**Background**

Contract sprayers and larger farms treat fields that are too wet, steep or small for a tractor. They need a battery quadcopter that sprays crops from the air. Two people work it from a pickup, refilling and changing batteries at the field's edge many times a day.

**Goals**

- Carry 50 litres (50 kg) of spray and put it all out in one flight.
- Hover for at least 6 minutes with a full tank.
- Give at least 1.6 times the loaded weight in thrust.
- Change the battery and refill by hand, without tools. The filler opening is at least 180 mm across, for buckets and for cleaning.
- Report the liquid left in the tank during flight.
- Refuse to take off while any structure that carries lift is not locked for flight.

**Constraints**

- Take-off mass: 125 kg at most.
- At work: no more than 3.5 m square over the blades.
- Packed for the road: no more than 1.2 m wide, 1.5 m long and 1.2 m high, made ready by hand without tools.
- Landing: 3 g with a full tank, on one side first, and fit to fly on.
- Environment: outdoors, 0 to 45 °C, dust, rain, drifting spray chemicals and daily washing.
- Volume: 400 a year.
- Cost: a middle-priced working machine. Cost matters, but not before reliability.
- The maker assembles in house and does general machining, sheet, tube and welding work. Regional suppliers offer casting, forging, extrusion, composites, rubber, all common plastics processes, printing, coating and electronics.

# The design

**Lifting 110 kg for six minutes**

I budget 52 kg for the empty aircraft with its battery. The pieces add up to about 60.0 kg, so I size for 60.0 + 50 = 110 kg. Each rotor then lifts 110 × 9.81 / 4 = 270 N in hover.

Rotor size decides the flight time. A 1,422 mm rotor hovers on about 14 kW in all, an estimate to be tested. For a given thrust, power goes inversely with diameter, so a 1.2 m rotor would take 14 × 1.422 / 1.2 = 16.6 kW and cut 6.6 minutes to 5.6. That fails. A larger rotor needs a longer arm, which I come to below.

The rotors stand 1,600 mm apart across and 1,612 mm along, so neighbouring discs clear each other by 178 mm. Blade tips pass 52 mm from the tank's shoulder and 32 mm from the positioning antennas on the nose.

Hover runs at 1,850 rpm and full power at 2,500. Thrust follows speed squared, so the peak is 270 × (2500 / 1850)² = 490 N. With 3.5 kW going into each motor and some 87 % coming out, the shaft needs about 16 N m in hover and 29 N m at full speed. A direct-drive outrunner rated at 17 N m, 35 N m peak, covers both on paper, hover by only 6 %, so its winding heat is to be tested at 45 °C. A geared motor would be lighter, but it puts a gearbox in chemical mist. The shaft turns in two 6003 bearings, 37 mm between centres.

At 66.6 V hover draws 14,000 / 66.6 = 210 A. A 44 V pack would draw half as much again through every plug. The 30 Ah pack holds 2.0 kWh, and 6.6 minutes use 1.54 of it.

Each blade swings on a 12 mm pin and is pulled straight by its own spin. At 2,500 rpm 0.308 kg, centred about 270 mm out, pulls 0.308 × 0.27 × 262² = 5.7 kN. Beside the bush the eye has (40 − 16) × 12 = 288 mm², so it averages 20 MPa. The peak at the bore, bending, heat and fatigue have to be worked out before glass-filled nylon is trusted with it.

**Arms that fold under the deck**

A 3 m machine has to travel in 1.2 by 1.5 m. Arms that swing sideways are the obvious answer, but the hinges on one side are 823 mm apart and each arm is 641 mm from pin to rotor. Front and rear arms would overlap by 459 mm and have to pass each other with their motors on. A level hinge with its pin across the bottom of the joint lets each arm drop 94° into a clip on the landing gear. Thrust then closes the joint, and the latch stays out of the flight load.

At peak thrust the moment about the pin is 490 × 0.641 = 314 N m. The faces meet at most 56 mm above the pin, so they press with at least 5.6 kN. On the 10 mm pin, in double shear, that is 5,600 / 157 = 36 MPa. Root and socket are 7075. The 50 × 46 mm carbon tube carries 490 × 0.545 = 267 N m at the socket's mouth; over 3,480 mm³ that is 77 MPa. Four M6 screws hold each root to the frame, and the lower pair takes about 3.7 kN a screw.

The latch holds up only the idle arm, about 36 N m. Its roller sits 65 mm above the hinge pin, so it sees 0.55 kN, or 1.7 kN in a 3 g landing. The roller and the lever's pivot lie at one height, so the pull cannot lift the lever. A Hall switch under each lever reports the lock, and one open latch bars take-off.

This fold sets the height of the machine. The pin is 749 mm above the floor and the arm's end swings 720 mm below it, so about 30 mm is left. A longer arm, and so a bigger rotor, means taller legs.

**Tank, battery and spray line**

The frame is a ladder of 25 × 60 × 2 mm box tube, bonded and screwed on four milled corners. The tank drops between the rails, and its shoulder hangs on four 50 kg load cells. About 56 kg of tank, pumps and liquid lies nearer the rear pair, so a 3 g landing puts 48 kg on each of those, and a stop 0.5 mm under the free end guards them beyond that.

The battery stands upright behind the tank. Full, 50 kg about 60 mm ahead of centre nearly balances 13.5 kg at 257 mm behind. As the tank empties the balance moves back some 50 mm, and the rear rotors take up the difference. The pack drops between flared guides on to the frame's beams, two spring bolts lock it, and its head plugs down into a floating socket.

Eight twin nozzle bodies hang under the motors, in the downwash. A boom across the body would be one more thing to fold. Sixteen 015 tips pass about 0.68 L/min each at 4 bar, 10.9 L/min in all. One 8 L/min pump falls short, so there are two. Each lance folds toward the body, skewed 20° from its arm so that it passes the leg and the next lance.

The legs lean 11°, which puts the skid 137 mm outside the leg's top. Landing on one side at 3 g gives 110 × 9.81 × 3 / 2 = 1.62 kN a leg and 222 N m at the top weld. A 35 × 2 mm tube alone would see 222,000 / 1,619 = 137 MPa, against about 110 for weld-softened 6061. A 100 mm doubler inside, with a 1.5 mm wall, brings it to 90. Just below the doubler the plain tube sees 1.62 × 118 = 191 N m, or 118 MPa, but there it is clear of the welds and keeps its temper, good for about 240. Lower down, where the guard is welded on, it carries 1.62 × 77 = 125 N m, which is 77 MPa, and about 90 across its vent hole. A leg with a 1.5 mm wall would see 98 there and about 115 across the hole, so a hard landing could leave a slight set.

**Making 400 a year**

One corner serves all four places when it is turned over, so it repeats 1,600 times a year and suits milling. Motor mounts and their caps, also 1,600 each, are die-cast in A380. That asks for draft, thin even walls and holes finished afterwards. Blades are moulded in two shots, because a solid 12 mm root would form voids. The tank is rotationally moulded: at 400 hollow pieces, a cheap mould matters more than cycle time. Brackets, trays and guides are laser-cut 5052, bent where they need it. The covers are moulded in ASA. Thermoforming has cheaper tools, but the screw wells and bosses would have to be bonded in.

I buy the stators and magnet rings, speed controllers, carbon tubes, pumps, nozzles, battery, radars, camera and flight controller.

**Leads, hoses and hands**

Two 50 mm² leads run from the battery socket to copper bus bars under the tail tray. From there a 10 mm² pair goes to each arm root and ends in sealed plugs. The controller's own leads lie in two loose turns inside the arm tube, which gives the slack that folding takes. Hoses follow the arms' undersides.

The welded gear comes first, then the frame, the arm roots, the tank with its pumps, the trays, the arms, the covers and the battery. Once its leads are undone, a speed controller comes off from above with four screws, without opening the motor clamp. An arm comes off at one pin once its latch is lifted and its leads and hose are parted.

**Check against the brief**

- **Payload:** met. The tank holds about 60 litres to the brim and is rated for 50.
- **One tank a flight:** met on paper, 50 / 10.9 = 4.6 minutes; pump flow under pressure is to be tested.
- **Hover:** 6.6 minutes by estimate, about 6.3 at 45 °C; to be tested.
- **Thrust:** 490 / 270 = 1.8 times the weight, but about 1.64 in the thinner air at 45 °C; to be tested.
- **Battery and refill:** met, by hand, through a 205 mm opening.
- **Liquid left:** load cells give it; accuracy in flight is to be tested.
- **Take-off lock:** met for all four arms. The blades straighten themselves, with no lock or switch; the buyer must say if that will do.
- **Take-off mass:** met at 110 kg, though 8.0 kg over my own budget.
- **Working size:** met, 3,022 by 3,034 mm.
- **Packed size:** met, about 1.05 m wide, 1.3 m long and 1.05 m high, without tools.
- **Landing:** met on paper for the legs alone. They see 90 MPa at the top weld, 125,000 / 1,619 = 77 at the guard's welds and about 90 across the vent hole, against 110. Each leg plate's two M6 screws take 1.62 × 141 / 12.5 / 2 = 9.1 kN apiece, about their usual preload, so screws and plate need working out too. To be tested by drop.
- **Environment:** sealed plugs, coated metal and chemical-resistant wetted parts; to be tested. The motors are vented, and their windings' coating has yet to be specified.
- **Cost:** not costed; tools and bought units need quotes before release.

Some weak spots stay open. The folded arms clear the floor by only 30 mm, which is little on rough ground; the height limit leaves 150 mm for longer legs. The chin's window limits the camera's view to 50° down, though its gimbal turns to 90°; a steeper view needs a deeper window. Four rotors leave no spare if one fails. Up to 110 kg then comes down, so the flight controller must keep every flight inside a mapped area cleared of people, with a margin for the fall, and stops the other three motors when one dies. The mapped area isn't in the model yet. Both must be proved before release. The margin may leave a strip of crop unsprayed, which is a question for the buyer.

design.py (build123d, millimetres) builds the pieces and their assembly, and ends with product, the parts list, where each made piece names the folder of its shop programs. Its other words: bodies: what moves as one, the first standing still; joins: how the copies of a body hold; joints: a tree, each at 0 in the pose drawn; stops: copies that meet at the end of a range; springs: their two ends; cables: drawn only; order: each copy with the way it comes from, and how far; show: about six seconds of the product at work; bends: pressed aside as the other moves; yearly: how many are made in a year; spec: the ratings, loads, sizes and flows of such a product; drives: what moves each axis; tools: tool points with their payload; balances: it walks, flies, swims or balances. Part 1 of 5:

FILE: design.py
"""Folding 50 litre crop-spraying quadcopter. The nose points to +y."""
import math
from collections import namedtuple
from functools import cache

from build123d import *


# ---------------------------------------------------------------- layout
DECK_Z = 775                    # arms' axes above the floor; heights on the body count from here
ROTOR_X, ROTOR_Y = 800, 806
ARM_ANGLE = 38                  # from the cross axis
ARM_LENGTH = 641                # fold pin to rotor axis
FOLD, LATCH_LIFT, LANCE_FOLD, BLADE_FOLD = 94, 12, 92, 106
LANCE_SKEW = 20                 # a lance folds this far to the side of its arm, so that it passes the leg and the next lance
BAR_SPRAY, BAR_STOW = ARM_ANGLE, 105    # the crossbar's stops, from the arm's plane: square to the flight, and for packing
BLADE_STOW = 86                 # the blades then lie along the arm
SIDES = [(1, 1), (-1, 1), (-1, -1), (1, -1)]    # front right, front left, rear left, rear right

# frame
RAIL_W, RAIL_H, RAIL_WALL = 25, 60, 2
RAIL_X, RAIL_END = 227.5, 318
CROSS_Y, CROSS_END = 345.5, 172
TONGUE_PLAY, TONGUE_LEAD = 0.3, 1.5
RAIL_TONGUE, CROSS_TONGUE = 80, 47
CROSS_BOLT_X, CROSS_BOLT_Z = 162, 15
MID_Y, MID_T = -176, 12
TRAY_SCREWS = [(137, CROSS_Y + 2), (200, 366)]
HOLDER_YS = (-210, -20, 120)
CELL_YS, CELL_W, CELL_H, CELL_BOLT_Z, CELL_REACH = (275, -115), 23, 44, 60, 60
CELL_SCREWS, CELL_GRIP, CELL_NUT, CELL_NUT_L = (-11, 5), 20, (9, 10.4), 15     # along the cell; the rear cells stand on rivet nuts
TANK_BOLT_YS = (CELL_YS[0] - CELL_REACH, CELL_YS[1] + CELL_REACH)
SADDLE_T, SADDLE_X, SADDLE_Y, SADDLE_HOLE = 3, 205, 35, 11              # the large holes take up the tank's shrinkage

# landing gear
LEG_D, LEG_WALL, LEG_LEAN, LEG_Y = 35, 2, 11, 275
SKID_X, SKID_LENGTH, SKID_WALL = 381, 760, 1.5
FOOT_D, FOOT_LENGTH, FOOT_OVER = 62, 160, 5
LEG_PLATE_T, LEG_SCREW_Y = 10, 27
DOUBLER_D, DOUBLER_WALL, DOUBLER_L = 30.75, 1.5, 100                  # inside each leg's top, where the weld softens it
DOUBLER_RISE, PLUG_WELD_D, PLUG_WELD_DOWN = 5, 8, 70                # it is welded half way up a hole in the plate, and through two holes in the leg
BRACE_D, BRACE_WALL, BRACE_Z, GUARD_Z = 24, 1.5, 400, 425
GUARD_KNEE, GUARD_NOSE, GUARD_REACH, GUARD_RISE, GUARD_R = 170, 88, 302, 10, 60
CLIP_H, CLIP_SCREW_XS = 16, (240, 266)
HOSE_NOTCH = (24, 14, 45)       # in each clip's seat: its mouth, its width, and its floor from the tube's axis

# arm hinge: x outward from the fold pin, z from the tube's axis
TUBE_D, TUBE_WALL = 50, 2
HINGE_W, HINGE_TOP, HINGE_BOTTOM = 58, 30, -36
ROOT_BACK, HINGE_FACE, SOCKET_END, SOCKET_DEPTH = -75, 13, 96, 75
ROOT_FLOOR, ROOT_SCREW = 12, (15, 17)
ROOT_WALL, HOLDER_T = 4, 10
# The speed controller's leads plug in inside the arm root, which stands open when the arm is folded; one at a time, the plugs pass the lead sleeve.
PLUG_X, PLUG_HALF, FEED_PLUG_D, SIGNAL_PLUG_D = -21, 21, 13, 9      # where the halves meet, and each one's length
FEED_Y, FEED_Z, SIGNAL_Z, LOCK_Z, COAX_Y, COAX_Z = 10, 2, -9, 9.5, 10, -11
DOWEL_D, DOWEL_L, DOWEL_ZS = 6, 16, (-21, 21)   # they set the rotor's axis upright
PIN_Z, PIN_D, KNUCKLE_W, FORK_W = -26, 10, 41.6, 44
LATCH_X, LATCH_Z, ROLLER_X, ROLLER_D, LATCH_PIN_D = 79, 39, -3, 10, 6
LEVER_W, LEVER_SLOT, LEVER_NOSE, LEVER_TAIL, LEVER_ROOF = 40, 31, -24, 96, 51
LEVER_FOOT = LATCH_Z + ((LEVER_TAIL - LATCH_X) * math.sin(math.radians(LATCH_LIFT)) + HINGE_TOP - LATCH_Z) / math.cos(math.radians(LATCH_LIFT))
LUG_TOP, SPRING_X, SPRING_SEAT, SPRING_D, SPRING_WIRE, SPRING_FITTED, SPRING_FREE = 45, 89, 32, 10, 1.6, 20, 26.5
TUBE_SCREW_X, COLLAR_X, COLLAR_T, HOSE_Z, HOSE_D = 44, 101, 3, -37, 8
SENSOR_X, SENSOR_TOP, SENSOR_L = -14, LEVER_ROOF - 2, 30            # set by its thread to 2 mm under the magnet

# motor mount and motor: x outward from the rotor's axis, z from the tube's axis
MOUNT_IN, MOUNT_OUT, MOUNT_W, MOUNT_TOP, MOUNT_WALL, MOUNT_GAP = -205, 56, 76, 31, 3, 0.5
MOUNT_SKIN, MOTOR_PILOT = 2, (34.8, 30, 2)      # side walls and shell; the ring that centres the motor: outside, inside, height
MOUNT_STATIONS, CAP_BOSS_H = (-190, -134, -60, 45), 15              # a yoke in the cap at each pair of screws, which are tightened with 2 N m
MOUNT_SCREWS = [(x, y) for x in MOUNT_STATIONS for y in (-32, 32)]
MOTOR_SCREWS = [(x, y) for x in (-22, 22) for y in (-22, 22)]
ESC_IN, ESC_OUT, ESC_W, ESC_H, ESC_LEAD_X, ESC_LEAD_D = -235, -80, 64, 40, -165, 24
ESC_SCREWS, ESC_FOOT = MOUNT_SCREWS[:4], 4                          # from above, into the same bosses
CAP_BOTTOM, LOCATING_X, WHIP_X = -36, -72, 41
BRACKET_R = 26                                                      # the cap has six threads, which take the bracket skewed either way
BRACKET_SCREWS, CAP_TAPS = [[(s * BRACKET_R * math.cos(math.radians(a)), BRACKET_R * math.sin(math.radians(a))) for s in (-1, 1) for a in angles]
                            for angles in ((-LANCE_SKEW, LANCE_SKEW), (-2 * LANCE_SKEW, 0, 2 * LANCE_SKEW))]
MOTOR_D, BASE_TOP, YOKE_Z, BELL_Z, BELL_TOP = 140, 44, 50, 90, 102
STATOR_D, STATOR_BORE, STATOR_Z, STATOR_H = 128, 50, 54, 30
SHAFT_D, BEARING_D, BEARING_H, BEARING_ZS = 17, 35, 10, (39, 76)    # 6003
SHAFT_FLANGE, PILOT_D = (46, 3), 24                                 # the hub screws, with 6 N m, clamp the flange between hub and bell
HUB_Z, VENTS = BELL_TOP + SHAFT_FLANGE[1], 18
HUB_SCREWS = [(x, y) for x in (-14, 14) for y in (-12, 12)]
HUB_T, HUB_HALF, CLAMP_T, BLADE_X, BLADE_EYE, BLADE_T, WASHER_T = 9, 18, 4, 42, 20, 12, 1
PIVOT_D, PIVOT_TOP_D, PIVOT_HEAD, PIVOT_FLATS, BLADE_BUSH_D = 12, 10, (17, 3), 14, 16
DISC_SPRING, DISC_FITTED = (12.2, 25, 0.7, 1.6), 1.2    # DIN 2093 C 25 under each blade: 480 N, and 2 N m of friction
BLADE_Z = HUB_Z + HUB_T + DISC_FITTED + WASHER_T + BLADE_T / 2
CLAMP_Z = BLADE_Z + BLADE_T / 2 + WASHER_T
ROTOR_POSE, STRAP_X, STRAP_W = 88.5, -233, 25
# blade sections: radius, leading edge, trailing edge, pitch angle, thickness, thickness at the edges
BLADE_ROWS = [(54, 14, -14, 0, 11.6, 10.6), (70, 16, -16, 2, 11.6, 8), (86, 18, -26, 8, 12, 3.5), (106, 22, -40, 16, 12, 1.5),
              (130, 26, -54, 20.5, 12, 1), (160, 28, -60, 21.5, 12, 1), (200, 28, -58, 20.5, 11.5, 1), (260, 27, -52, 18.5, 10, 1),
              (340, 26, -43, 15, 8.5, 1), (430, 24, -34, 12, 7, 1), (520, 22, -26, 10.5, 5.5, 1), (600, 20, -19, 9, 4, 1),
              (660, 17, -13, 8.5, 3, 1), (695, 14, -9, 8, 2.4, 1), (711, 10, -6, 8, 2, 1)]
BLADE_NECK, BLADE_CAMBER, BLADE_GATE = 3, 0.06, 3.6     # the section where the neck ends; camber over chord; the gate's side
BLADE_CONE = 2.5                        # the blade rises from its second section at the angle that lift and pull give it in hover
# A blade is moulded in two shots, so that no layer is over 4 mm and its thick root has no voids. The core is the middle third of whatever is thicker.
CORE_FROM, CORE_COVER, CORE_PIP_D, CORE_PIPS = 3.9, 2.7, 2.5, ((200, 0.6), (340, 0.55), (520, 0.4))     # pips: radius, and share of the chord

# lance: z from its pivot
LANCE_Z, LANCE_D, LANCE_BORE, LANCE_TOP, LANCE_STEP = -56, 25, 22.1, -40, -280
STEM_D, STEM_BORE, STEM_LAP, LANCE_END = 22, 19, 30, -368
BRACKET_T, BRACKET_W, LANCE_KNUCKLE_W, LANCE_PIVOT_D = 2, 30, 26.8, 6.3
BAR_Z, BAR_D, BAR_HALF, BAR_SWING, BAR_POSES = -387, 16, 147, (BAR_STOW - BAR_SPRAY) / 2, (45, 62, 45, 62)
LANCE_SPRING, LANCE_SPRING_FITTED = (6.2, 18, 0.8, 1.3), 0.95       # a disc spring under the pivot's nut: 750 N, and 3 N m of friction
NOZZLE_FORK, NOZZLE_SPREAD, NOZZLE_STEM = -50, 40, 27
HOSE_HOLE_Z = -170

# tank
TANK_WALL, TANK_HALF, TANK_FRONT, TANK_BACK, TANK_BEVEL = 3, 238, 320, -158, 20
INSERT_D, INSERT_L, INSERT_THREAD, INSERT_HEAD = 10, 13, 12, (18, 1)        # M6, melted into blind pockets; the screws clamp their heads, not the tank
SADDLE_TOP = RAIL_H / 2 + CELL_H + SADDLE_T
TANK_SEAT, TANK_CROWN, TANK_CROWN_R, TANK_BOTTOM, TANK_SIDE = SADDLE_TOP + INSERT_HEAD[1], 200, 1300, -255, 190
# body sections: height, half width, back, front, corner radius
TANK_ROWS = [(TANK_SEAT + 20, TANK_SIDE, -135, 285, 60), (-40, 184, -135, 285, 60), (-140, 180, -134, 215, 60), (TANK_BOTTOM, 165, -125, 120, 50)]
BAY_HALF, BAY_BACK, BAY_TOP = 102, 30, -135
NECK_X, NECK_Y, NECK_D, NECK_Z, MOUTH_D, RING_D, RING_TOP = 88, 60, 236, 208, 212, 230, 255
LID_D, LID_Z, LID_TOP, LID_WALL, LID_PITCH, LID_RIBS = 248, 236, 273, 3, 4, 6
OUTLET_Y, OUTLET_D, FLOAT_Y, FLOAT_D = -25, 28, -85, 12
SUMP_R, SUMP_H, BOSS_H = 42, 8, 12
PUMP_PLATE_T, PUMP_PLATE_SCREWS = 3, [(x, y) for x in (-84, 84) for y in (52, 172)]
PUMP_Z = BAY_TOP - INSERT_HEAD[1] - PUMP_PLATE_T
PUMP_X, PUMP_Y, PUMP_AXIS, PUMP_SCREW_YS = 40, 112, -42, (-38, 38)
METER_Y, VALVE_Y, UNIT_SCREW_X = 212, 262, 30

# battery
BATTERY_HALF, BATTERY_Y, BATTERY_D, BATTERY_BOTTOM, BATTERY_TOP = 145, -257.5, 140, -235, 88
GUIDE_X, GUIDE_T, GUIDE_BOTTOM, GUIDE_FLANGE = 146.5, 2, -190, 28
FLARE_Z, FLARE_L, FLARE_HALF, FLARE_ANGLE = 36, 20, 60, 30
CATCH_Z, CATCH_BOLT, CATCH_THROW, CATCH_STUD_YS = 10, 10, 9, (-18, 18)
SOCKET_Y, SOCKET_TOP, POLE_XS, GUIDE_PIN_XS = 377, 45, (-25, 25), (-42, 42)
DATA_PIN_XS, DATA_PIN_D, DATA_PIN_L = (-6, -2, 2, 6), 2, 12         # the pack's CAN port and its supply; they make last and break first

# covers and trays: y from the middle toward that end of the aircraft
BELT, COVER_WALL, COVER_EDGE, COVER_BACK = -38, 2, 5, 335
GAP_X = 170
TRAY_T, TRAY_TOP = 4, -RAIL_H / 2
STAY_FOOT, STAY_W, STAY_T = (116, 462), 12, 3                       # two stays from the cross member's top hold each tray's overhang
SPACERS, SPACER_H = [(s * x, y) for x, y in ((135, 478), (176, 442)) for s in (-1, 1)], 70
WELLS = [(s * 122, y) for y in (385, 445) for s in (-1, 1)]
DRAINS = [(-70, 364), (70, 364)]
RTK_X, RTK_Y, RTK_Z = 161, 402, 118
CAMERA_Y, CAMERA_Z, CAMERA_R, CAMERA_FACE, LAMP_X = 493, -46, 26, 17, 36
RADAR_Y, GROUND_RADAR_Y, GROUND_RADAR_Z = 450, 405, -152
FC_Y, DAMPERS, DAMPER_H = 398, [(x, y) for x in (-84, 84) for y in (375, 421)], 10
BOARD_Y, BOARD_SIZE, BOARD_R, BOARD_T, BOARD_GAP = 396, (140, 70), 3, 1.6, 8
BOARD_HOLES = [(x, y) for x in (-64, 0, 64) for y in (-29, 29)]
ARM_NAMES = ["front right", "front left", "rear left", "rear right"]
PLUG_H, PLUGS = 7, {"supply": (61, 0), "controller": (18, 26), "motors": (34, 26), "payload": (50, 26), "camera": (-50, 26), "front radar": (-35, 26),
                     "ground radar": (-22, 26), "battery": (-10.5, 26), "rear radar": (-61, 8), "tail lamp": (-61, -8),
                     **{f"{arm} {what}": (-sx * xs[sy < 0], -26) for arm, (sx, sy) in zip(ARM_NAMES, SIDES) for what, xs in (("arm", (50, 35)), ("lock", (22, 10.5)))}}
BUS_Y, BUS_Z, BUS_T, BUS_W, BUS_HALF, BUS_WEB = 471, -88, 6, 18, 66, 3      # two bars back to back in a carrier, under a sealed tub
CARRIER_FACE, CARRIER_T, CARRIER_SIZE, CARRIER_WINDOW, CARRIER_SCREW_X = -15, 10, (71, 31), (64, 25.5), 75      # its frame: half width and half height
TUB_WALL, TUB_HALF_H, TUB_EAR_X, TUB_GASKET, TUB_GASKET_FITTED, BUS_PLAY = 2, 26, 75.5, 3, 2.1, 0.3
# lugs: where they sit on a bar, thread, palm's width and thickness, barrel with its sleeve, and length from the screw
Lug = namedtuple("Lug", "xs d width palm barrel reach")
LUGS = {"Battery lug": Lug(POLE_XS[1:], 8, 20, 4, 15, 52), "Arm lug": Lug((-50, -37, 43, 56), 5, 11, 2, 9, 30),
        "Fuse lug": Lug((-20, -7, 6), 5, 10, 2, 11, 55), "Return lug": Lug((-20, -7, 6), 5, 10, 2, 7, 28)}
BAR_LUGS = [("Battery lug", "Arm lug", "Fuse lug"), ("Battery lug", "Arm lug", "Return lug")]       # plus above, minus below
MAIN_D, GROMMET_X, GROMMET_Y, GROMMET_D = 13, 52, 404, 16
CONVERTER_X, CONVERTER_YS, FLIGHT_Y = 92, (368, 412), 422
# facets of the right half, each through three points
NOSE_FRONT = [(0, 517, BELT), (127, 517, BELT), (0, 509, 67)]
NOSE_BROW = [(0, 509, 67), (127, 509, 67), (0, 492, 106)]
HOOD_BACK = [(0, COVER_BACK, BELT), (100, COVER_BACK, BELT), (0, COVER_BACK + 6, 144)]
NOSE_SHOULDERS = [NOSE_FRONT, HOOD_BACK,
                  [(210, 335, BELT), (210, 420, BELT), (207, 335, 57)],
                  [(210, 420, BELT), (194, 494, BELT), (190, 490, 20)],
                  [(194, 494, BELT), (127, 517, BELT), (155, 502, 61)],
                  [(207, 380, 66), (190, 490, 20), (157, 502, 61)],
                  [(157, 502, 61), (0, 502, 61), (0, 400, 102)],
                  [(0, 400, 102), (100, 400, 102), (0, 335, 104)]]
NOSE_HUMP = [NOSE_FRONT, NOSE_BROW, HOOD_BACK,
             [(140, 345, 60), (130, 500, 60), (132, 345, 144)],
             [(132, 350, 141), (121, 492, 100), (60, 350, 152)],
             [(60, 350, 152), (0, 350, 152), (0, 492, 111)],
             [(60, 350, 151), (0, 350, 151), (0, 492, 151)]]
NOSE_CHIN = [[(0, 517, BELT), (127, 517, BELT), (0, 498, -116)],
             [(210, 335, BELT), (210, 420, BELT), (205, 335, -130)],
             [(210, 420, BELT), (194, 494, BELT), (191, 476, -116)],
             [(194, 494, BELT), (127, 517, BELT), (127, 498, -116)],
             [(0, 498, -116), (127, 498, -116), (0, 464, -164)],
             [(0, 464, -164), (100, 464, -164), (0, 360, -184)],
             [(0, 464, -180), (100, 464, -180), (0, 360, -180)],
             [(0, COVER_BACK, BELT), (100, COVER_BACK, BELT), (0, 352, -184)]]
CHIN_STEP = [[(205, 335, -122), (205, 420, -122), (138, 335, -128)], [(138, 335, -128), (138, 420, -128), (110, 335, -180)]]      # under each cheek, beside the belly
TAIL_SIDES = [HOOD_BACK, [(0, 516, BELT), (86, 516, BELT), (0, 499, 56)],
              [(214, 335, BELT), (214, 420, BELT), (211, 335, 91)],
              [(214, 420, BELT), (202, 489, BELT), (199, 478, 20)],
              [(202, 489, BELT), (86, 516, BELT), (159, 483, 56)],
              [(212, 370, 82), (202, 486, -20), (160, 486, 56)]]
TAIL_VALLEY = [*TAIL_SIDES, [(0, 335, 56), (100, 335, 56), (0, 499, 48)]]
TAIL_SHOULDER = [*TAIL_SIDES, [(210, 335, 91), (80, 335, 91), (160, 489, 58)], [(88, 335, 91), (112, 489, 58), (76, 335, 58)]]
TAIL_PAD = [[(96, 358, 70), (127, 358, 70), (96, 360, 92)], [(96, 424, 60), (127, 424, 60), (96, 422, 80)],
            [(104, 358, 70), (104, 424, 70), (106, 358, 92)], [(138, 358, 70), (138, 424, 70), (136, 358, 92)],
            [(96, 358, 89), (127, 358, 89), (96, 424, 75)]]
TAIL_PAN = [[(0, 516, BELT), (86, 516, BELT), (0, 503, -133)],
            [(214, 335, BELT), (214, 420, BELT), (208, 335, -132)],
            [(214, 420, BELT), (202, 489, BELT), (198, 474, -132)],
            [(202, 489, BELT), (86, 516, BELT), (86, 503, -133)],
            [(0, 335, -137), (100, 335, -137), (0, 503, -137)],
            [(0, COVER_BACK, BELT), (100, COVER_BACK, BELT), (0, 340, -140)]]
TAIL_NOTCH = [[(0, 436, -124), (50, 436, -124), (0, 503, -124)], [(0, 436, -124), (50, 436, -124), (0, 420, -137)], [(84, 436, -124), (84, 503, -124), (88, 436, -137)]]
PAN_BAND = (12, 1.2)                                            # under the seam: its height, and how far it stands out
NOSE_BROW_SIZE, TAIL_BROW_SIZE = (127, 95, 1), (86, 59, 1)      # half width at the belt, at the top, and its height
TAIL_LAMP = (106, 32, -28)                                      # width, height, middle
VISOR = (13, 10)                                                # the bevel round each brow: how far it runs back, and how far it spreads
TAIL_PANEL, TAIL_VENT = (77, 3), (124, 5, -90)                  # half width and depth; width, height and middle
NOSE_LIP = (65, 34, 2)                                          # half width, height, and how far it stands out

SIN_ARM, COS_ARM = math.sin(math.radians(ARM_ANGLE)), math.cos(math.radians(ARM_ANGLE))
TAN_LEAN, COS_LEAN = math.tan(math.radians(LEG_LEAN)), math.cos(math.radians(LEG_LEAN))
SKID_Z = FOOT_D / 2
LEG_TOP = DECK_Z - RAIL_H / 2 - LEG_PLATE_T
UP, DOWN, RIGHT, LEFT, FORE, AFT = (0, 0, 1), (0, 0, -1), (1, 0, 0), (-1, 0, 0), (0, 1, 0), (0, -1, 0)
PITCH = {3: 0.5, 4: 0.7, 5: 0.8, 6: 1, 8: 1.25}
CLEAR = {3: 3.4, 4: 4.5, 5: 5.5, 6: 6.6, 8: 9}
HEAD = {3: 5.5, 4: 7, 5: 8.5, 6: 10, 8: 13}


def leg_x(z):
    """The right legs' axis at a height above the floor."""
    return SKID_X - (z - SKID_Z) * TAN_LEAN


def on_arm(x, y):
    """Plan position of a point of the front right hinge."""
    return ROTOR_X + (x - ARM_LENGTH) * COS_ARM - y * SIN_ARM, ROTOR_Y + (x - ARM_LENGTH) * SIN_ARM + y * COS_ARM


# ---------------------------------------------------------------- sketch and feature helpers
def outline(points, plane=Plane.XY):
    """A closed sketch; a third number rounds that corner."""
    if sum(a[0] * b[1] - a[1] * b[0] for a, b in zip(points, [*points[1:], points[0]])) < 0:
        points = points[::-1]
    corners, edges = [], []
    for before, point, after in zip([points[-1], *points], points, [*points[1:], points[0]]):
        at, radius = Vector(point[:2]), point[2] if len(point) > 2 else 0
        u, v = (Vector(before[:2]) - at).normalized(), (Vector(after[:2]) - at).normalized()
        half = math.radians(u.get_angle(v)) / 2
        reach = radius / math.tan(half)
        corners.append((at + u * reach, at + v * reach))
        if radius:
            edges.append(Edge.make_three_point_arc(at + u * reach, at + (u + v).normalized() * (radius / math.sin(half) - radius), at + v * reach))
    edges += [Edge.make_line(a[1], b[0]) for a, b in zip(corners, [*corners[1:], corners[0]]) if (a[1] - b[0]).length > 1e-6]
    face = Face(Wire(edges))
    return plane * (face if face.normal_at().Z > 0 else -face)


def oblong(x0, x1, y0, y1, radius=0, plane=Plane.XY):
    return outline([(x0, y0, radius), (x1, y0, radius), (x1, y1, radius), (x0, y1, radius)], plane)


def both_sides(half):
    """The points of a right half, and their mirror images."""
    return [*half, *[(-p[0], *p[1:]) for p in half[::-1]]]


def level(z):
    return Plane.XY.offset(z)


def turned(profile):
    """A sketch of radius and height, to revolve about Z."""
    return outline(profile, Plane.XZ)


def rod(at, along, d, length):
    return Solid.make_cylinder(d / 2, length, Plane(at, z_dir=along))


def cone(at, along, d0, d1, length):
    return Solid.make_cone(d0 / 2, d1 / 2, length, Plane(at, z_dir=along))


def drafted(at, along, d, length, draft=1):
    """A boss or pin that narrows from d."""
    return cone(at, along, d, d - 2 * length * math.tan(math.radians(draft)), length)


def block(x0, x1, y0, y1, z0, z1):
    return Solid.make_box(x1 - x0, y1 - y0, z1 - z0, Plane((x0, y0, z0)))


Bore = namedtuple("Bore", "at along d depth kind through", defaults=("drill", True))


def tapped(at, along, d, depth, through=False):
    return Bore(at, along, d, depth, "tap", through)


def pilot_d(hole):
    """The drill that goes before a tap or a reamer."""
    return hole.d - PITCH[hole.d] if hole.kind == "tap" else round(hole.d - 0.25, 1) if hole.kind == "ream" else hole.d


def pilot_depth(hole):
    """How deep that drill goes at its full diameter."""
    return hole.depth + (3 * PITCH[hole.d] if hole.kind == "tap" else 2)


def drill(holes):
    """Cuts holes in the part that is being built."""
    add([rod(h.at, h.along, h.d, h.depth) for h in holes], mode=Mode.SUBTRACT)
    pilots = [rod(h.at, h.along, pilot_d(h), pilot_depth(h)) for h in holes if h.kind in ("tap", "ream") and not h.through]
    if pilots:
        add(pilots, mode=Mode.SUBTRACT)


def lead_in(at, along, d, size):
    """The chamfer at a bore's mouth."""
    return cone(at, along, d + 2 * size, d, size)


def faceted(facets, inside, wall=0.0, edge=COVER_EDGE, halves=(1, -1)):
    """A block cut by flat facets, with rounded edges; with wall, the room inside it."""
    with BuildPart() as body:
        add(block(-300, 300, 250, 600, -260, 260))
        for facet in facets:
            for side in halves:
                a, b, c = (Vector(side * x, y, z) for x, y, z in facet)
                out = (b - a).cross(c - a).normalized()
                out *= math.copysign(1, out.dot(a - Vector(inside)))
                if side == halves[0] or abs(out.X) > 1e-6:
                    split(bisect_by=Plane(a - out * wall, z_dir=out), keep=Keep.BOTTOM)
        if edge > wall:
            fillet([e for e in body.edges() if abs(e.center().Z) < 259.9], edge - wall)
    return body.part


# ---------------------------------------------------------------- frame
RAIL_NUT_HOLES = [Bore((0, CELL_YS[1] + y, s * RAIL_H / 2), (0, 0, -s), CELL_NUT[0], RAIL_WALL + 1) for y in CELL_SCREWS for s in (-1, 1)]   # the lower ones drain
RAIL_HOLES = [*[Bore((0, s * LEG_Y + y, RAIL_H / 2), DOWN, CLEAR[6], RAIL_H) for s in (-1, 1) for y in (-LEG_SCREW_Y, LEG_SCREW_Y)],
              *[Bore((0, CELL_YS[0] - y, RAIL_H / 2), DOWN, CLEAR[6], RAIL_H) for y in CELL_SCREWS],
              *[Bore((RAIL_W / 2, MID_Y, z), LEFT, 11, RAIL_WALL + 1) for z in (-CROSS_BOLT_Z, CROSS_BOLT_Z)],
              *[Bore((-RAIL_W / 2, MID_Y, z), RIGHT, CLEAR[6], RAIL_WALL + 1) for z in (-CROSS_BOLT_Z, CROSS_BOLT_Z)]]
CROSS_HOLES = [*[Bore((s * CROSS_BOLT_X, RAIL_W / 2, z), AFT, CLEAR[6], RAIL_W) for s in (-1, 1) for z in (-CROSS_BOLT_Z, CROSS_BOLT_Z)],
               *[Bore((s * TRAY_SCREWS[0][0], TRAY_SCREWS[0][1] - CROSS_Y, RAIL_H / 2), DOWN, CLEAR[5], RAIL_H) for s in (-1, 1)]]


def box_tube(plane):
    with BuildSketch(plane) as section:
        RectangleRounded(RAIL_W, RAIL_H, RAIL_WALL)
        Rectangle(RAIL_W - 2 * RAIL_WALL, RAIL_H - 2 * RAIL_WALL, mode=Mode.SUBTRACT)
    return section.sketch


def make_side_rail():
    with BuildPart() as rail:
        extrude(box_tube(Plane.XZ), RAIL_END, both=True)
        drill(RAIL_HOLES + RAIL_NUT_HOLES)
        add([cone(h.at, h.along, CELL_NUT[1], h.d, (CELL_NUT[1] - h.d) / 2) for h in RAIL_NUT_HOLES], mode=Mode.SUBTRACT)
    return rail.part


def make_cross_member():
    with BuildPart() as member:
        extrude(box_tube(Plane.YZ), CROSS_END, both=True)
        drill(CROSS_HOLES)
    return member.part


def in_corner(x, y):
    """The corner's origin is where the rail's and the cross member's axes meet."""
    return x - RAIL_X, y - CROSS_Y


TONGUE = RAIL_W / 2 - RAIL_WALL - TONGUE_PLAY
RAIL_FORK = [(-200, -14), (RAIL_END - CROSS_Y - 4, -14, 9), (RAIL_END - CROSS_Y - 4, 14, 9), (-200, 14)]         # gaps that lighten the tongues
CROSS_FORK = [(-200, -9), (CROSS_END - RAIL_X - 4, -9, 8.5), (CROSS_END - RAIL_X - 4, 9, 8.5), (-200, 9)]
CORNER_POCKET = [(-51, -6, 6.5), (-28, -6, 6.5), (-28, 8, 6.5), (-51, 8, 6.5)]      # under the hood
TONGUE_TOP, RAIL_TIP, CROSS_TIP = RAIL_H / 2 - RAIL_WALL - TONGUE_PLAY, RAIL_END - CROSS_Y - RAIL_TONGUE, CROSS_END - RAIL_X - CROSS_TONGUE
CORNER_HOLES = [*[tapped((0, y - CROSS_Y, s * TONGUE_TOP), (0, 0, -s), 6, 14, True)
                  for s in (-1, 1) for y in (LEG_Y - LEG_SCREW_Y, LEG_Y + LEG_SCREW_Y, *[CELL_YS[0] - at for at in CELL_SCREWS])],
                Bore((*in_corner(*on_arm(ROOT_BACK - 32, -3)), RAIL_H / 2), DOWN, 20, RAIL_H),
                *[tapped((*in_corner(*TRAY_SCREWS[0]), s * TONGUE_TOP), (0, 0, -s), 5, 19, True) for s in (-1, 1)],
                *[tapped((*in_corner(*TRAY_SCREWS[1]), s * RAIL_H / 2), (0, 0, -s), 5, 15) for s in (-1, 1)],
                *[Bore((CROSS_BOLT_X - RAIL_X, -TONGUE, z), FORE, CLEAR[6], 2 * TONGUE) for z in (-CROSS_BOLT_Z, CROSS_BOLT_Z)],
                *[tapped((*in_corner(*on_arm(ROOT_BACK, s * ROOT_SCREW[0])), t * ROOT_SCREW[1]), (-COS_ARM, -SIN_ARM, 0), 6, 16) for s in (-1, 1) for t in (-1, 1)],
                *[Bore((*in_corner(*on_arm(ROOT_BACK, 0)), z), (-COS_ARM, -SIN_ARM, 0), DOWEL_D, DOWEL_L / 2, "ream", False) for z in DOWEL_ZS],
                Bore((*in_corner(*on_arm(ROOT_BACK, 0)), 0), (-COS_ARM, -SIN_ARM, 0), 24, 70)]


def make_frame_corner():
    """Two tongues for the box tubes and a face for the arm root; turned over, it is the other hand."""
    outer, inner = in_corner(*on_arm(ROOT_BACK, -HINGE_W / 2)), in_corner(*on_arm(ROOT_BACK, HINGE_W / 2))
    rail_end, cross_end, slope = RAIL_END - CROSS_Y, CROSS_END - RAIL_X, SIN_ARM / COS_ARM
    with BuildPart() as corner:
        extrude(outline([(-TONGUE, RAIL_TIP, 3), (TONGUE, RAIL_TIP, 3), (TONGUE, outer[1] - (outer[0] - TONGUE) * slope, 11), outer, inner,
                         (inner[0] - (inner[1] - TONGUE) / slope, TONGUE, 11), (CROSS_TIP, TONGUE, 3), (CROSS_TIP, -TONGUE, 3),
                         (-TONGUE, -TONGUE, 11)]), RAIL_H / 2, both=True)
        for z in (TONGUE_TOP, -RAIL_H / 2):
            add([block(-20, 20, -200, rail_end, z, z + RAIL_WALL + TONGUE_PLAY), block(-200, cross_end, -20, 20, z, z + RAIL_WALL + TONGUE_PLAY)], mode=Mode.SUBTRACT)
        extrude(outline(RAIL_FORK, Plane.YZ), TONGUE, both=True, mode=Mode.SUBTRACT)
        extrude(outline(CROSS_FORK, Plane.XZ), TONGUE, both=True, mode=Mode.SUBTRACT)
        extrude(outline(CORNER_POCKET), RAIL_H / 2, both=True, mode=Mode.SUBTRACT)
        for tip, plane in ((RAIL_TIP, Plane.YZ), (CROSS_TIP, Plane.XZ)):
            leads = [[(tip, s * TONGUE_TOP), (tip + TONGUE_LEAD, s * TONGUE_TOP), (tip, s * (TONGUE_TOP - TONGUE_LEAD))] for s in (-1, 1)]
            extrude([outline(lead, plane) for lead in leads], TONGUE, both=True, mode=Mode.SUBTRACT)
        drill(CORNER_HOLES)
    return corner.part


MID_HALF = RAIL_X - RAIL_W / 2
MID_TAPS = [tapped((s * MID_HALF, y, MID_T / 2), (-s, 0, 0), 6, 14) for s in (-1, 1) for y in (-CROSS_BOLT_Z, CROSS_BOLT_Z)]
MID_HOLES = [Bore((s * CROSS_BOLT_X, y, MID_T), DOWN, CLEAR[6], MID_T) for s in (-1, 1) for y in (-CROSS_BOLT_Z, CROSS_BOLT_Z)]


def make_mid_beam():
    with BuildPart() as beam:
        extrude(oblong(-MID_HALF, MID_HALF, -RAIL_H / 2, RAIL_H / 2), MID_T)
        for k in range(-3, 4):
            way = 1 if k % 2 else -1
            extrude(outline([(k * 40 - 33, way * 23, 3), (k * 40 + 33, way * 23, 3), (k * 40, -way * 25, 3)]), MID_T, mode=Mode.SUBTRACT)
        extrude([oblong(s * 149, s * (MID_HALF - 7), -7.5, 7.5, 4) for s in (-1, 1)], MID_T, mode=Mode.SUBTRACT)
        drill(MID_TAPS + MID_HOLES)
    return beam.part


GUIDE_HALF = (CROSS_Y - RAIL_W / 2 + MID_Y - MID_T / 2) / 2
GUIDE_Y = MID_Y - MID_T / 2 - GUIDE_HALF
GUIDE_WINDOWS = [[(-52, -20, 4), (52, -20, 4), (0, -88, 6)], [(-52, -170, 6), (52, -170, 6), (0, -104, 6)],
                 [(-58, -40, 5), (-14, -96, 5), (-58, -152, 5)], [(58, -40, 5), (14, -96, 5), (58, -152, 5)]]


CATCH_WINDOW = [(s * (CATCH_BOLT / 2 + 1), CATCH_Z + t * (CATCH_BOLT / 2 + 1), 1) for s, t in ((-1, -1), (1, -1), (1, 1), (-1, 1))]
STUD_HOLES = [Bore((0, y, CATCH_Z), RIGHT, 4, GUIDE_T, "ream") for y in CATCH_STUD_YS]


def make_battery_guide():
    """An upright channel; its flared top leads the battery in, and it carries a catch."""
    t, half, lean = GUIDE_T, GUIDE_HALF, math.radians(FLARE_ANGLE)
    tip = (FLARE_L * math.sin(lean), FLARE_Z + FLARE_L * math.cos(lean))
    with BuildPart() as guide:
        extrude(outline([(0, -half, 2 * t), (GUIDE_FLANGE, -half), (GUIDE_FLANGE, t - half), (t, t - half, t), (t, half - t, t), (GUIDE_FLANGE, half - t),
                         (GUIDE_FLANGE, half), (0, half, 2 * t)],
                        level(GUIDE_BOTTOM)), RAIL_H / 2 - GUIDE_BOTTOM)
        extrude(outline([(0, RAIL_H / 2), (t, RAIL_H / 2), (t, FLARE_Z - t * math.tan(lean / 2), t), (tip[0] + t * math.cos(lean), tip[1] - t * math.sin(lean)), tip,
                         (0, FLARE_Z, 2 * t)], Plane.XZ), FLARE_HALF, both=True)
        extrude([outline(window, Plane.YZ) for window in (*GUIDE_WINDOWS, CATCH_WINDOW)], t, mode=Mode.SUBTRACT)
        drill([*STUD_HOLES, *[Bore((CROSS_BOLT_X - GUIDE_X, half, z), AFT, CLEAR[6], 2 * half) for z in (-CROSS_BOLT_Z, CROSS_BOLT_Z)]])
    return guide.part


# ---------------------------------------------------------------- landing gear
LEG_LENGTH = (LEG_TOP - SKID_Z) / COS_LEAN
GUARD_SEAT = (GUARD_Z - SKID_Z) / COS_LEAN
GUARD_HALF = leg_x(GUARD_Z) - 12
LEG_HOLE = Bore((-LEG_D / 2, 0, GUARD_SEAT + LEG_D / 2 * TAN_LEAN), RIGHT, 6, 4)     # vents the guard for welding
PLUG_WELDS = [Bore((0, s * LEG_D / 2, LEG_LENGTH - PLUG_WELD_DOWN), (0, -s, 0), PLUG_WELD_D, 4) for s in (-1, 1)]       # fore and aft, where a landing bends it least
COPE_BACK = 6                   # the cope's horns are cut back this far from the other tube's axis


def ring(d, wall, plane=Plane.XY):
    with BuildSketch(plane) as section:
        Circle(d / 2)
        Circle(d / 2 - wall, mode=Mode.SUBTRACT)
    return section.sketch


SKID_VENTS = [Bore((0, y, LEG_D / 2), DOWN, 6, 4) for y in (-LEG_Y, LEG_Y)]        # for welding
BRACE_END, BRACE_VENT = LEG_Y - 12, Bore((0, 0, -BRACE_D / 2), UP, 4, 4)            # vent and drain


def make_skid():
    with BuildPart() as skid:
        extrude(ring(LEG_D, SKID_WALL, Plane.XZ), SKID_LENGTH / 2, both=True)
        drill(SKID_VENTS)
    return skid.part


def make_leg():
    """Along z from the skid's axis: coped below, mitred above."""
    with BuildPart() as leg:
        extrude(ring(LEG_D, LEG_WALL, level(COPE_BACK)), LEG_LENGTH + 10)
        split(bisect_by=Plane((0, 0, LEG_LENGTH), z_dir=(TAN_LEAN, 0, 1)), keep=Keep.BOTTOM)
        add(rod((0, -LEG_D, 0), FORE, LEG_D, 2 * LEG_D), mode=Mode.SUBTRACT)
        drill([LEG_HOLE, *PLUG_WELDS])
    return leg.part


DOUBLER_TOP = DOUBLER_RISE / COS_LEAN


def make_leg_doubler():
    """Turned down from 31.75 x 2 tube to fit the leg's bore."""
    with BuildPart() as doubler:
        extrude(ring(DOUBLER_D, DOUBLER_WALL, level(-DOUBLER_L)), DOUBLER_L + 20)
        split(bisect_by=Plane((0, 0, DOUBLER_TOP), z_dir=(TAN_LEAN, 0, 1)), keep=Keep.BOTTOM)
    return doubler.part


def make_leg_plug():
    """It shuts the doubler after coating, flush under the rail."""
    bore, top = DOUBLER_D - 2 * DOUBLER_WALL, (LEG_PLATE_T - 0.5) / COS_LEAN
    with BuildPart() as plug:
        revolve(turned([(0, 20), (bore / 2, 20), (bore / 2, -8), (bore / 2 - 1, -10), (bore / 2 - 2, -10), (bore / 2 - 2, 4), (0, 4)]), Axis.Z)
        split(bisect_by=Plane((0, 0, top), z_dir=(TAN_LEAN, 0, 1)), keep=Keep.BOTTOM)
    return plug.part


DOUBLER_HOLE = (32.7, 31.1)     # it takes the leaning doubler, and leaves the torch its way to that seam
LEG_PLATE_HOLES = [Bore((0, y, 0), UP, CLEAR[6], LEG_PLATE_T) for y in (-LEG_SCREW_Y, LEG_SCREW_Y)]


def make_leg_plate():
    with BuildPart() as plate:
        extrude(outline([(-RAIL_W / 2, -36, 8), (14, -36, 8), (41, -13, 8), (41, 13, 8), (14, 36, 8), (-RAIL_W / 2, 36, 8)]), LEG_PLATE_T)
        with BuildSketch():
            with Locations((leg_x(LEG_TOP + DOUBLER_RISE / 2) - RAIL_X, 0)):
                SlotOverall(*DOUBLER_HOLE)
        extrude(amount=LEG_PLATE_T, mode=Mode.SUBTRACT)
        drill(LEG_PLATE_HOLES)
    return plate.part


def make_side_brace():
    with BuildPart() as brace:
        extrude(ring(BRACE_D, BRACE_WALL, Plane.XZ), BRACE_END, both=True)
        add([rod((0, y, -BRACE_D), UP, LEG_D, 2 * BRACE_D) for y in (-LEG_Y, LEG_Y)], mode=Mode.SUBTRACT)
        drill([BRACE_VENT])
    return brace.part


GUARD_PATH = [(-GUARD_HALF, 0), (-GUARD_KNEE, 0), (-GUARD_NOSE, GUARD_REACH), (GUARD_NOSE, GUARD_REACH), (GUARD_KNEE, 0), (GUARD_HALF, 0)]
GUARD_LEVEL = Vector(0, math.cos(math.radians(GUARD_RISE)), -math.sin(math.radians(GUARD_RISE)))
GUARD_HOLES = [Bore(tuple(Vector(s * x, 0, 0) - GUARD_LEVEL * BRACE_D / 2), tuple(GUARD_LEVEL), d, depth)       # the clip screws' heads pass the first wall
               for s in (-1, 1) for x in CLIP_SCREW_XS for d, depth in ((4.5, BRACE_D), (8.5, 4))]
CLIP_SCREW_Y = math.sqrt((BRACE_D / 2 - BRACE_WALL) ** 2 - 4 ** 2)
GUARD_COPES = [Bore(tuple(Vector(s * leg_x(GUARD_Z), 0, 0) - way * BRACE_D), tuple(way), LEG_D, 2 * BRACE_D)       # along the legs
               for s in (-1, 1) for way in [Vector(-s * TAN_LEAN, 0, 1).normalized().rotate(Axis.X, -GUARD_RISE)]]


def make_guard():
    """Ties the left and right legs together and stands out ahead of the cover."""
    with BuildPart() as guard:
        with BuildLine() as path:
            FilletPolyline(*GUARD_PATH, radius=GUARD_R)
        sweep(ring(BRACE_D, BRACE_WALL, Plane.YZ.offset(-GUARD_HALF)), path.line)
        drill(GUARD_HOLES + GUARD_COPES)
    return guard.part


FOOT_LEG, FOOT_BORE = SKID_LENGTH / 2 + FOOT_OVER - LEG_Y, LEG_D - 0.8


def foot_flutes(length):
    """Hollows along the bore, which let the foot give on landing."""
    return [rod((18.5 * math.cos(a), 18.5 * math.sin(a), FOOT_OVER), UP, 10, length) for k in range(1, 8) for a in [math.radians(90 + 45 * k)]]


def make_foot():
    """A ribbed sleeve along z from its outer end; its slot passes the leg."""
    r, grooves = FOOT_D / 2, (24, 48, 72, 140)
    ribs = [p for z in grooves for p in ((r, z - 4), (r - 4, z - 2), (r - 4, z + 2), (r, z + 4))]
    with BuildPart() as foot:
        revolve(turned([(LEG_D / 2 - 3, 0), (r, 0, 6), *ribs[:12], (r, 86), (r - 5, 92), (r - 5, 122), (r, 128), *ribs[12:], (r, FOOT_LENGTH, 5),
                        (FOOT_BORE / 2, FOOT_LENGTH), (FOOT_BORE / 2, FOOT_OVER), (LEG_D / 2 - 3, FOOT_OVER)]), Axis.Z)
        extrude(outline([(-LEG_D / 2 - 1, FOOT_LEG - LEG_D / 2 - 2, LEG_D / 2), (LEG_D / 2 + 1, FOOT_LEG - LEG_D / 2 - 2, LEG_D / 2),
                         (LEG_D / 2 + 1, FOOT_LEG + 12), (13, FOOT_LEG + 20),
                         (13, FOOT_LENGTH + 1), (-13, FOOT_LENGTH + 1), (-13, FOOT_LEG + 20), (-LEG_D / 2 - 1, FOOT_LEG + 12)], Plane.XZ), r + 1, dir=FORE,
                mode=Mode.SUBTRACT)
        add(foot_flutes(FOOT_LENGTH), mode=Mode.SUBTRACT)
    return foot.part


FOLD_OVER = math.radians(FOLD - 90)
CLIP_TUBE = -PIN_Z / math.cos(FOLD_OVER) - (DECK_Z + PIN_Z - GUARD_Z) * math.tan(FOLD_OVER)     # the folded tube's axis, out from the fold pin
CLIP_BASE, CLIP_PILOTS = 9, [Bore((x, 0, 0), FORE, 3.3, 27) for x in CLIP_SCREW_XS]
CLIP_PLAY, PAD_D, PADS = 1.5, 10, [(11, -28), (11, 28)]     # two rubber pads narrow the fork's throat by 3.5 mm a side


def fork(x, y, radius=0):
    """A point of the clip, measured from the folded tube's axis: x outward, y across."""
    px, py = on_arm(CLIP_TUBE + x, y)
    return px, py - LEG_Y, radius

def make_arm_clip():
    """A lattice fork that takes the folded arm, with a notch in its seat for the hose; y from the guard's axis. Turned over, it is the other hand."""
    r, h = TUBE_D / 2 + CLIP_PLAY, CLIP_H / 2
    mouth, notch, floor = HOSE_NOTCH[0] / 2, HOSE_NOTCH[1] / 2, -HOSE_NOTCH[2]
    lip = -math.sqrt((TUBE_D / 2) ** 2 - mouth ** 2) / math.cos(FOLD_OVER) - h * math.tan(FOLD_OVER) + h * math.tan(math.radians(1))       # where the tube stops
    seat = lip + math.sqrt((TUBE_D / 2) ** 2 - (mouth - CLIP_PLAY) ** 2) - TUBE_D / 2
    hose_way = [fork(lip, mouth), fork(lip - 10, notch, 10), fork(floor, notch, 6.5), fork(floor, -notch, 6.5), fork(lip - 10, -notch, 10), fork(lip, -mouth), fork(0, 0)]
    windows = [[(216, 31, 1), (272, 31, 0.8), (213, 66.5, 0.8)], [(276, 32, 0.8), (277, 68, 1), (215, 68, 0.8)], [(213, 71, 1), (248, 71, 0.8), (209, 117, 0.8)],
               [(251.5, 71, 1), (278, 71, 1), (289.5, 85.5, 1), (288.5, 110, 1), fork(-35, -10, 10), fork(-48, -10, 9.5), fork(-48, 7.5, 1), (226.5, 100, 1)],
               [(209.5, 118.5, 1), (224.5, 102.5, 1), fork(-35, 10, 10), fork(-24.5, 16, 2), (269.5, 148.5, 1), (253, 151, 1), (234, 138.5, 1)],
               [fork(-23.5, 37.3, 0.8), fork(-13, 27.5, 1), fork(-2.5, 29.8, 10), fork(3, 29.8, 1), fork(3, 35.2, 1)],
               [fork(-35.4, -37, 1), fork(3, -34.8, 1), fork(3, -29.8, 1), fork(-11, -29.5, 20), fork(-23, -19.5, 1)],
               *[[fork(19, s * 30.5, 1), fork(27, s * 31.5, 0.8), fork(27, s * 33.6, 0.8), fork(19, s * 33.8, 1)] for s in (-1, 1)]]
    with BuildPart() as clip:
        extrude(outline([(228, CLIP_BASE), (279, CLIP_BASE), (280, 68, 8), fork(-38, -40, 6), fork(30, -36, 2), fork(30, -29, 2), fork(18, -r),
                         fork(seat, -r, 25), fork(seat, r, 25),
                         fork(18, r), fork(30, 29, 2), fork(30, 36, 2), fork(-50, 42, 6), (206, 117, 6), (213, 28, 4), (228, 28)]), h, both=True, taper=1)
        add([drafted((*fork(*pad)[:2], 0), way, PAD_D + 0.04, h, -0.5) for pad in PADS for way in (UP, DOWN)], mode=Mode.SUBTRACT)
        for window in (*windows, hose_way):
            extrude(outline(window), h, both=True, taper=-1, mode=Mode.SUBTRACT)
        for x0, x1 in ((231, 236), (244, 262), (270, 276)):
            extrude(oblong(x0, x1, 14.5, 28, 1.5), h, both=True, taper=-1, mode=Mode.SUBTRACT)
        for side in (-1, 1):        # lowers the screw bosses
            extrude(oblong(231, 276, 14.5, 28, 1.5, level(side * 3.8)), side * h, taper=-1, mode=Mode.SUBTRACT)
        add(rod((200, 0, 0), RIGHT, BRACE_D, 100), mode=Mode.SUBTRACT)
        drill(CLIP_PILOTS)
    return clip.part


# ---------------------------------------------------------------- arm hinge
SIDE_VIEW = Plane.XZ
ROOT_CHAMFER, HOOK_CHAMFER, HOOK_RAMP, SOCKET_CHAMFER = 4, 1, 6, 7     # the ramp lifts the roller as the arm comes up
ADJUSTER_X, ADJUSTER_L = ROLLER_X + ROLLER_D / 2, 8     # a hard set screw in the hook is run up to the roller, and takes out all play
HOOK_X = ADJUSTER_X + 0.3
ROOT_HOLES = [*[Bore((ROOT_BACK, s * ROOT_SCREW[0], t * ROOT_SCREW[1]), RIGHT, CLEAR[6], ROOT_FLOOR) for s in (-1, 1) for t in (-1, 1)],
              *[Bore((ROOT_BACK, 0, z), RIGHT, DOWEL_D + 0.05, ROOT_FLOOR, "ream") for z in DOWEL_ZS],
              Bore((ROOT_BACK, 0, 0), RIGHT, 24, ROOT_FLOOR),
              Bore((0, HINGE_W / 2, PIN_Z), AFT, PIN_D, HINGE_W, "ream"),
              tapped((SENSOR_X, 0, HINGE_TOP), DOWN, 6, 4, True),
              tapped((HINGE_FACE, 0, LATCH_Z), LEFT, 6, HINGE_FACE - HOOK_X, True)]


def root_pocket(grow=0.0):
    """Across the arm; its walls are thick only round the fold pin."""
    low, high = FORK_W / 2 + grow, HINGE_W / 2 - ROOT_WALL + grow
    return both_sides([(low, HINGE_BOTTOM + ROOT_WALL - grow, 8.5), (low, -16, 9), (high, -8, 9), (high, HINGE_TOP - ROOT_WALL + grow, 8.5)])


def make_arm_root():
    """The fixed half of the hinge: a box with a fork below and the latch's hook above."""
    w, lug = HINGE_W / 2, LEVER_SLOT / 2 - 1
    with BuildPart() as root:
        extrude(outline([(ROOT_BACK, HINGE_BOTTOM), (HINGE_FACE, HINGE_BOTTOM, PIN_Z - HINGE_BOTTOM), (HINGE_FACE, HINGE_TOP), (ROOT_BACK, HINGE_TOP)],
                        SIDE_VIEW), w, both=True)
        chamfer(root.edges().filter_by(Axis.X).group_by(Axis.Z)[-1], ROOT_CHAMFER)
        extrude(oblong(ROLLER_X - 4, HINGE_FACE, -lug + 3, lug - 3, 0, level(HINGE_TOP)), LATCH_Z - ROLLER_D / 2 - HINGE_TOP)      # the roller's seat
        extrude(oblong(HOOK_X, HINGE_FACE, -lug + 3, lug - 3, 0, level(HINGE_TOP)), LUG_TOP - HINGE_TOP)
        chamfer(root.edges().filter_by(Axis.Y).group_by(Axis.Z)[-1].sort_by(Axis.X)[0], HOOK_CHAMFER)
        chamfer(root.edges().filter_by(Axis.Y).group_by(Axis.Z)[-1].sort_by(Axis.X)[-1], HOOK_RAMP)
        extrude(outline(root_pocket(), Plane.YZ.offset(ROOT_BACK + ROOT_FLOOR)), 100, mode=Mode.SUBTRACT)
        extrude(oblong(-20, 40, -FORK_W / 2, FORK_W / 2, 6.5, level(HINGE_BOTTOM)), 14, mode=Mode.SUBTRACT)
        drill(ROOT_HOLES)
    return root.part


SPONGE_GRIP = 0.5               # closed-cell EPDM sponge is cut this much a side fuller than its room
HOLDER_HOLES = [Bore((y, z, 0), UP, d, HOLDER_T) for y, z, d in (*[(s * FEED_Y, FEED_Z, FEED_PLUG_D - 2 * SPONGE_GRIP) for s in (-1, 1)],
                                                                 (0, SIGNAL_Z, SIGNAL_PLUG_D - 2 * SPONGE_GRIP), (0, LOCK_Z, 5), *[(s * COAX_Y, COAX_Z, 5) for s in (-1, 1)])]


def make_plug_holder():
    """It keeps the plugs from shaking in the arm root, and spray out of the frame."""
    with BuildPart() as holder:
        extrude(outline(root_pocket(SPONGE_GRIP)), HOLDER_T)
        drill(HOLDER_HOLES)
    return holder.part


SOCKET_FLOOR, SOCKET_STEP, SOCKET_ROUND, LUG_X = SOCKET_END - SOCKET_DEPTH, -19, 56, LATCH_X - 9
SOCKET_BORE, SOCKET_WAY, SOCKET_WAY_Z, SOCKET_LEAD = TUBE_D + 0.2, 36, 4, 0.8
SOCKET_HOLES = [Bore((0, KNUCKLE_W / 2, PIN_Z), AFT, 12, KNUCKLE_W, "ream"),
                Bore((LATCH_X, HINGE_W / 2, LATCH_Z), AFT, LATCH_PIN_D, (HINGE_W + LEVER_SLOT) / 2, "ream"),
                *[tapped((TUBE_SCREW_X, s * HINGE_W / 2, 0), (0, -s, 0), 5, 5, True) for s in (-1, 1)],      # two short screws pin the tube, and leave its bore free
                Bore((SPRING_X, 0, LUG_TOP), DOWN, SPRING_D + 1, LUG_TOP - SPRING_SEAT, "flat", False)]


def make_arm_socket():
    """The moving half of the hinge: it takes the tube, and carries the latch."""
    w, lug, r = HINGE_W / 2, LEVER_SLOT / 2 - 0.3, PIN_Z - HINGE_BOTTOM
    with BuildPart() as socket:
        extrude(outline(both_sides([(w, SOCKET_STEP), (w, HINGE_TOP - SOCKET_CHAMFER), (w - SOCKET_CHAMFER, HINGE_TOP)]), Plane.YZ.offset(HINGE_FACE)),
                SOCKET_END - HINGE_FACE)
        extrude(outline([(-r, HINGE_BOTTOM, r), (HINGE_FACE, HINGE_BOTTOM), (SOCKET_ROUND, -w), (SOCKET_END, -w), (SOCKET_END, PIN_Z + r), (-r, PIN_Z + r, r)],
                        SIDE_VIEW), KNUCKLE_W / 2, both=True)
        with BuildSketch(Plane.YZ.offset(SOCKET_ROUND)):
            Rectangle(2 * HINGE_W, HINGE_W, align=(Align.CENTER, Align.MAX))
            Circle(w, mode=Mode.SUBTRACT)
        extrude(amount=SOCKET_END - SOCKET_ROUND, mode=Mode.SUBTRACT)
        extrude(oblong(LUG_X, SOCKET_END, -lug, lug, 0, level(HINGE_TOP)), LUG_TOP - HINGE_TOP)
        add([rod((SOCKET_FLOOR, 0, 0), RIGHT, SOCKET_BORE, SOCKET_DEPTH), rod((HINGE_FACE, 0, SOCKET_WAY_Z), RIGHT, SOCKET_WAY, 10)], mode=Mode.SUBTRACT)
        add(lead_in((SOCKET_END, 0, 0), LEFT, SOCKET_BORE, SOCKET_LEAD), mode=Mode.SUBTRACT)
        drill(SOCKET_HOLES)
    return socket.part


LEVER_HOLES = [Bore((0, LEVER_W / 2, 0), AFT, LATCH_PIN_D + 0.05, LEVER_W, "ream"), Bore((ROLLER_X - LATCH_X, LEVER_W / 2, 0), AFT, LATCH_PIN_D + 0.05, LEVER_W, "ream"),
               Bore((SENSOR_X - LATCH_X, 0, LEVER_ROOF - LATCH_Z), UP, 6.1, 3, "flat", False),
               Bore((SPRING_X - LATCH_X, 0, LEVER_ROOF - LATCH_Z), UP, SPRING_D + 1, SPRING_SEAT + SPRING_FITTED - LEVER_ROOF, "flat", False)]


LEVER_PANEL, LEVER_PANEL_DEPTH = [(-73, -1, 3.5), (-9, -1, 3.5), (-9, 10, 3.5), (-45, 14, 100), (-73, 13, 3.5)], 1.5


def make_latch_lever():
    """An arched channel about its pivot."""
    nose, tail, foot = LEVER_NOSE - LATCH_X, LEVER_TAIL - LATCH_X, LEVER_FOOT - LATCH_Z
    with BuildPart() as lever:
        extrude(outline([(nose, foot), (tail, foot), (tail, 15, 3), (-70, 20, 160), (nose + 4, 17.5, 6), (nose, 4, 4)], SIDE_VIEW), LEVER_W / 2, both=True)
        extrude(oblong(nose, tail, -LEVER_SLOT / 2, LEVER_SLOT / 2, 0, level(foot)), LEVER_ROOF - LEVER_FOOT, mode=Mode.SUBTRACT)
        for side in (-1, 1):
            extrude(outline(LEVER_PANEL, SIDE_VIEW.offset(side * LEVER_W / 2)), -side * LEVER_PANEL_DEPTH, mode=Mode.SUBTRACT)
        drill(LEVER_HOLES)
    return lever.part


PIN_FIT, PIN_GRIP, PIN_THREAD, PIN_HEAD, PIN_FLATS = 0.04, HINGE_W + 0.2, 12, 4, 13
HINGE_PIN = [(0, PIN_HEAD), (7.5, PIN_HEAD), (8, PIN_HEAD - 0.5), (8, 0), ((PIN_D - PIN_FIT) / 2, 0), ((PIN_D - PIN_FIT) / 2, 0.5 - PIN_GRIP),
             (4.5, -PIN_GRIP), (4, -PIN_GRIP),
             (4, 1 - PIN_GRIP - PIN_THREAD), (3, -PIN_GRIP - PIN_THREAD), (0, -PIN_GRIP - PIN_THREAD)]


def make_hinge_pin():
    with BuildPart() as pin:
        revolve(turned(HINGE_PIN), Axis.Z)
        add([block(x, x + 3, -9, 9, 0, PIN_HEAD) for x in (PIN_FLATS / 2, -PIN_FLATS / 2 - 3)], mode=Mode.SUBTRACT)
    return pin.part


LATCH_GRIP, LATCH_R = LEVER_W + 0.3, (LATCH_PIN_D - PIN_FIT) / 2
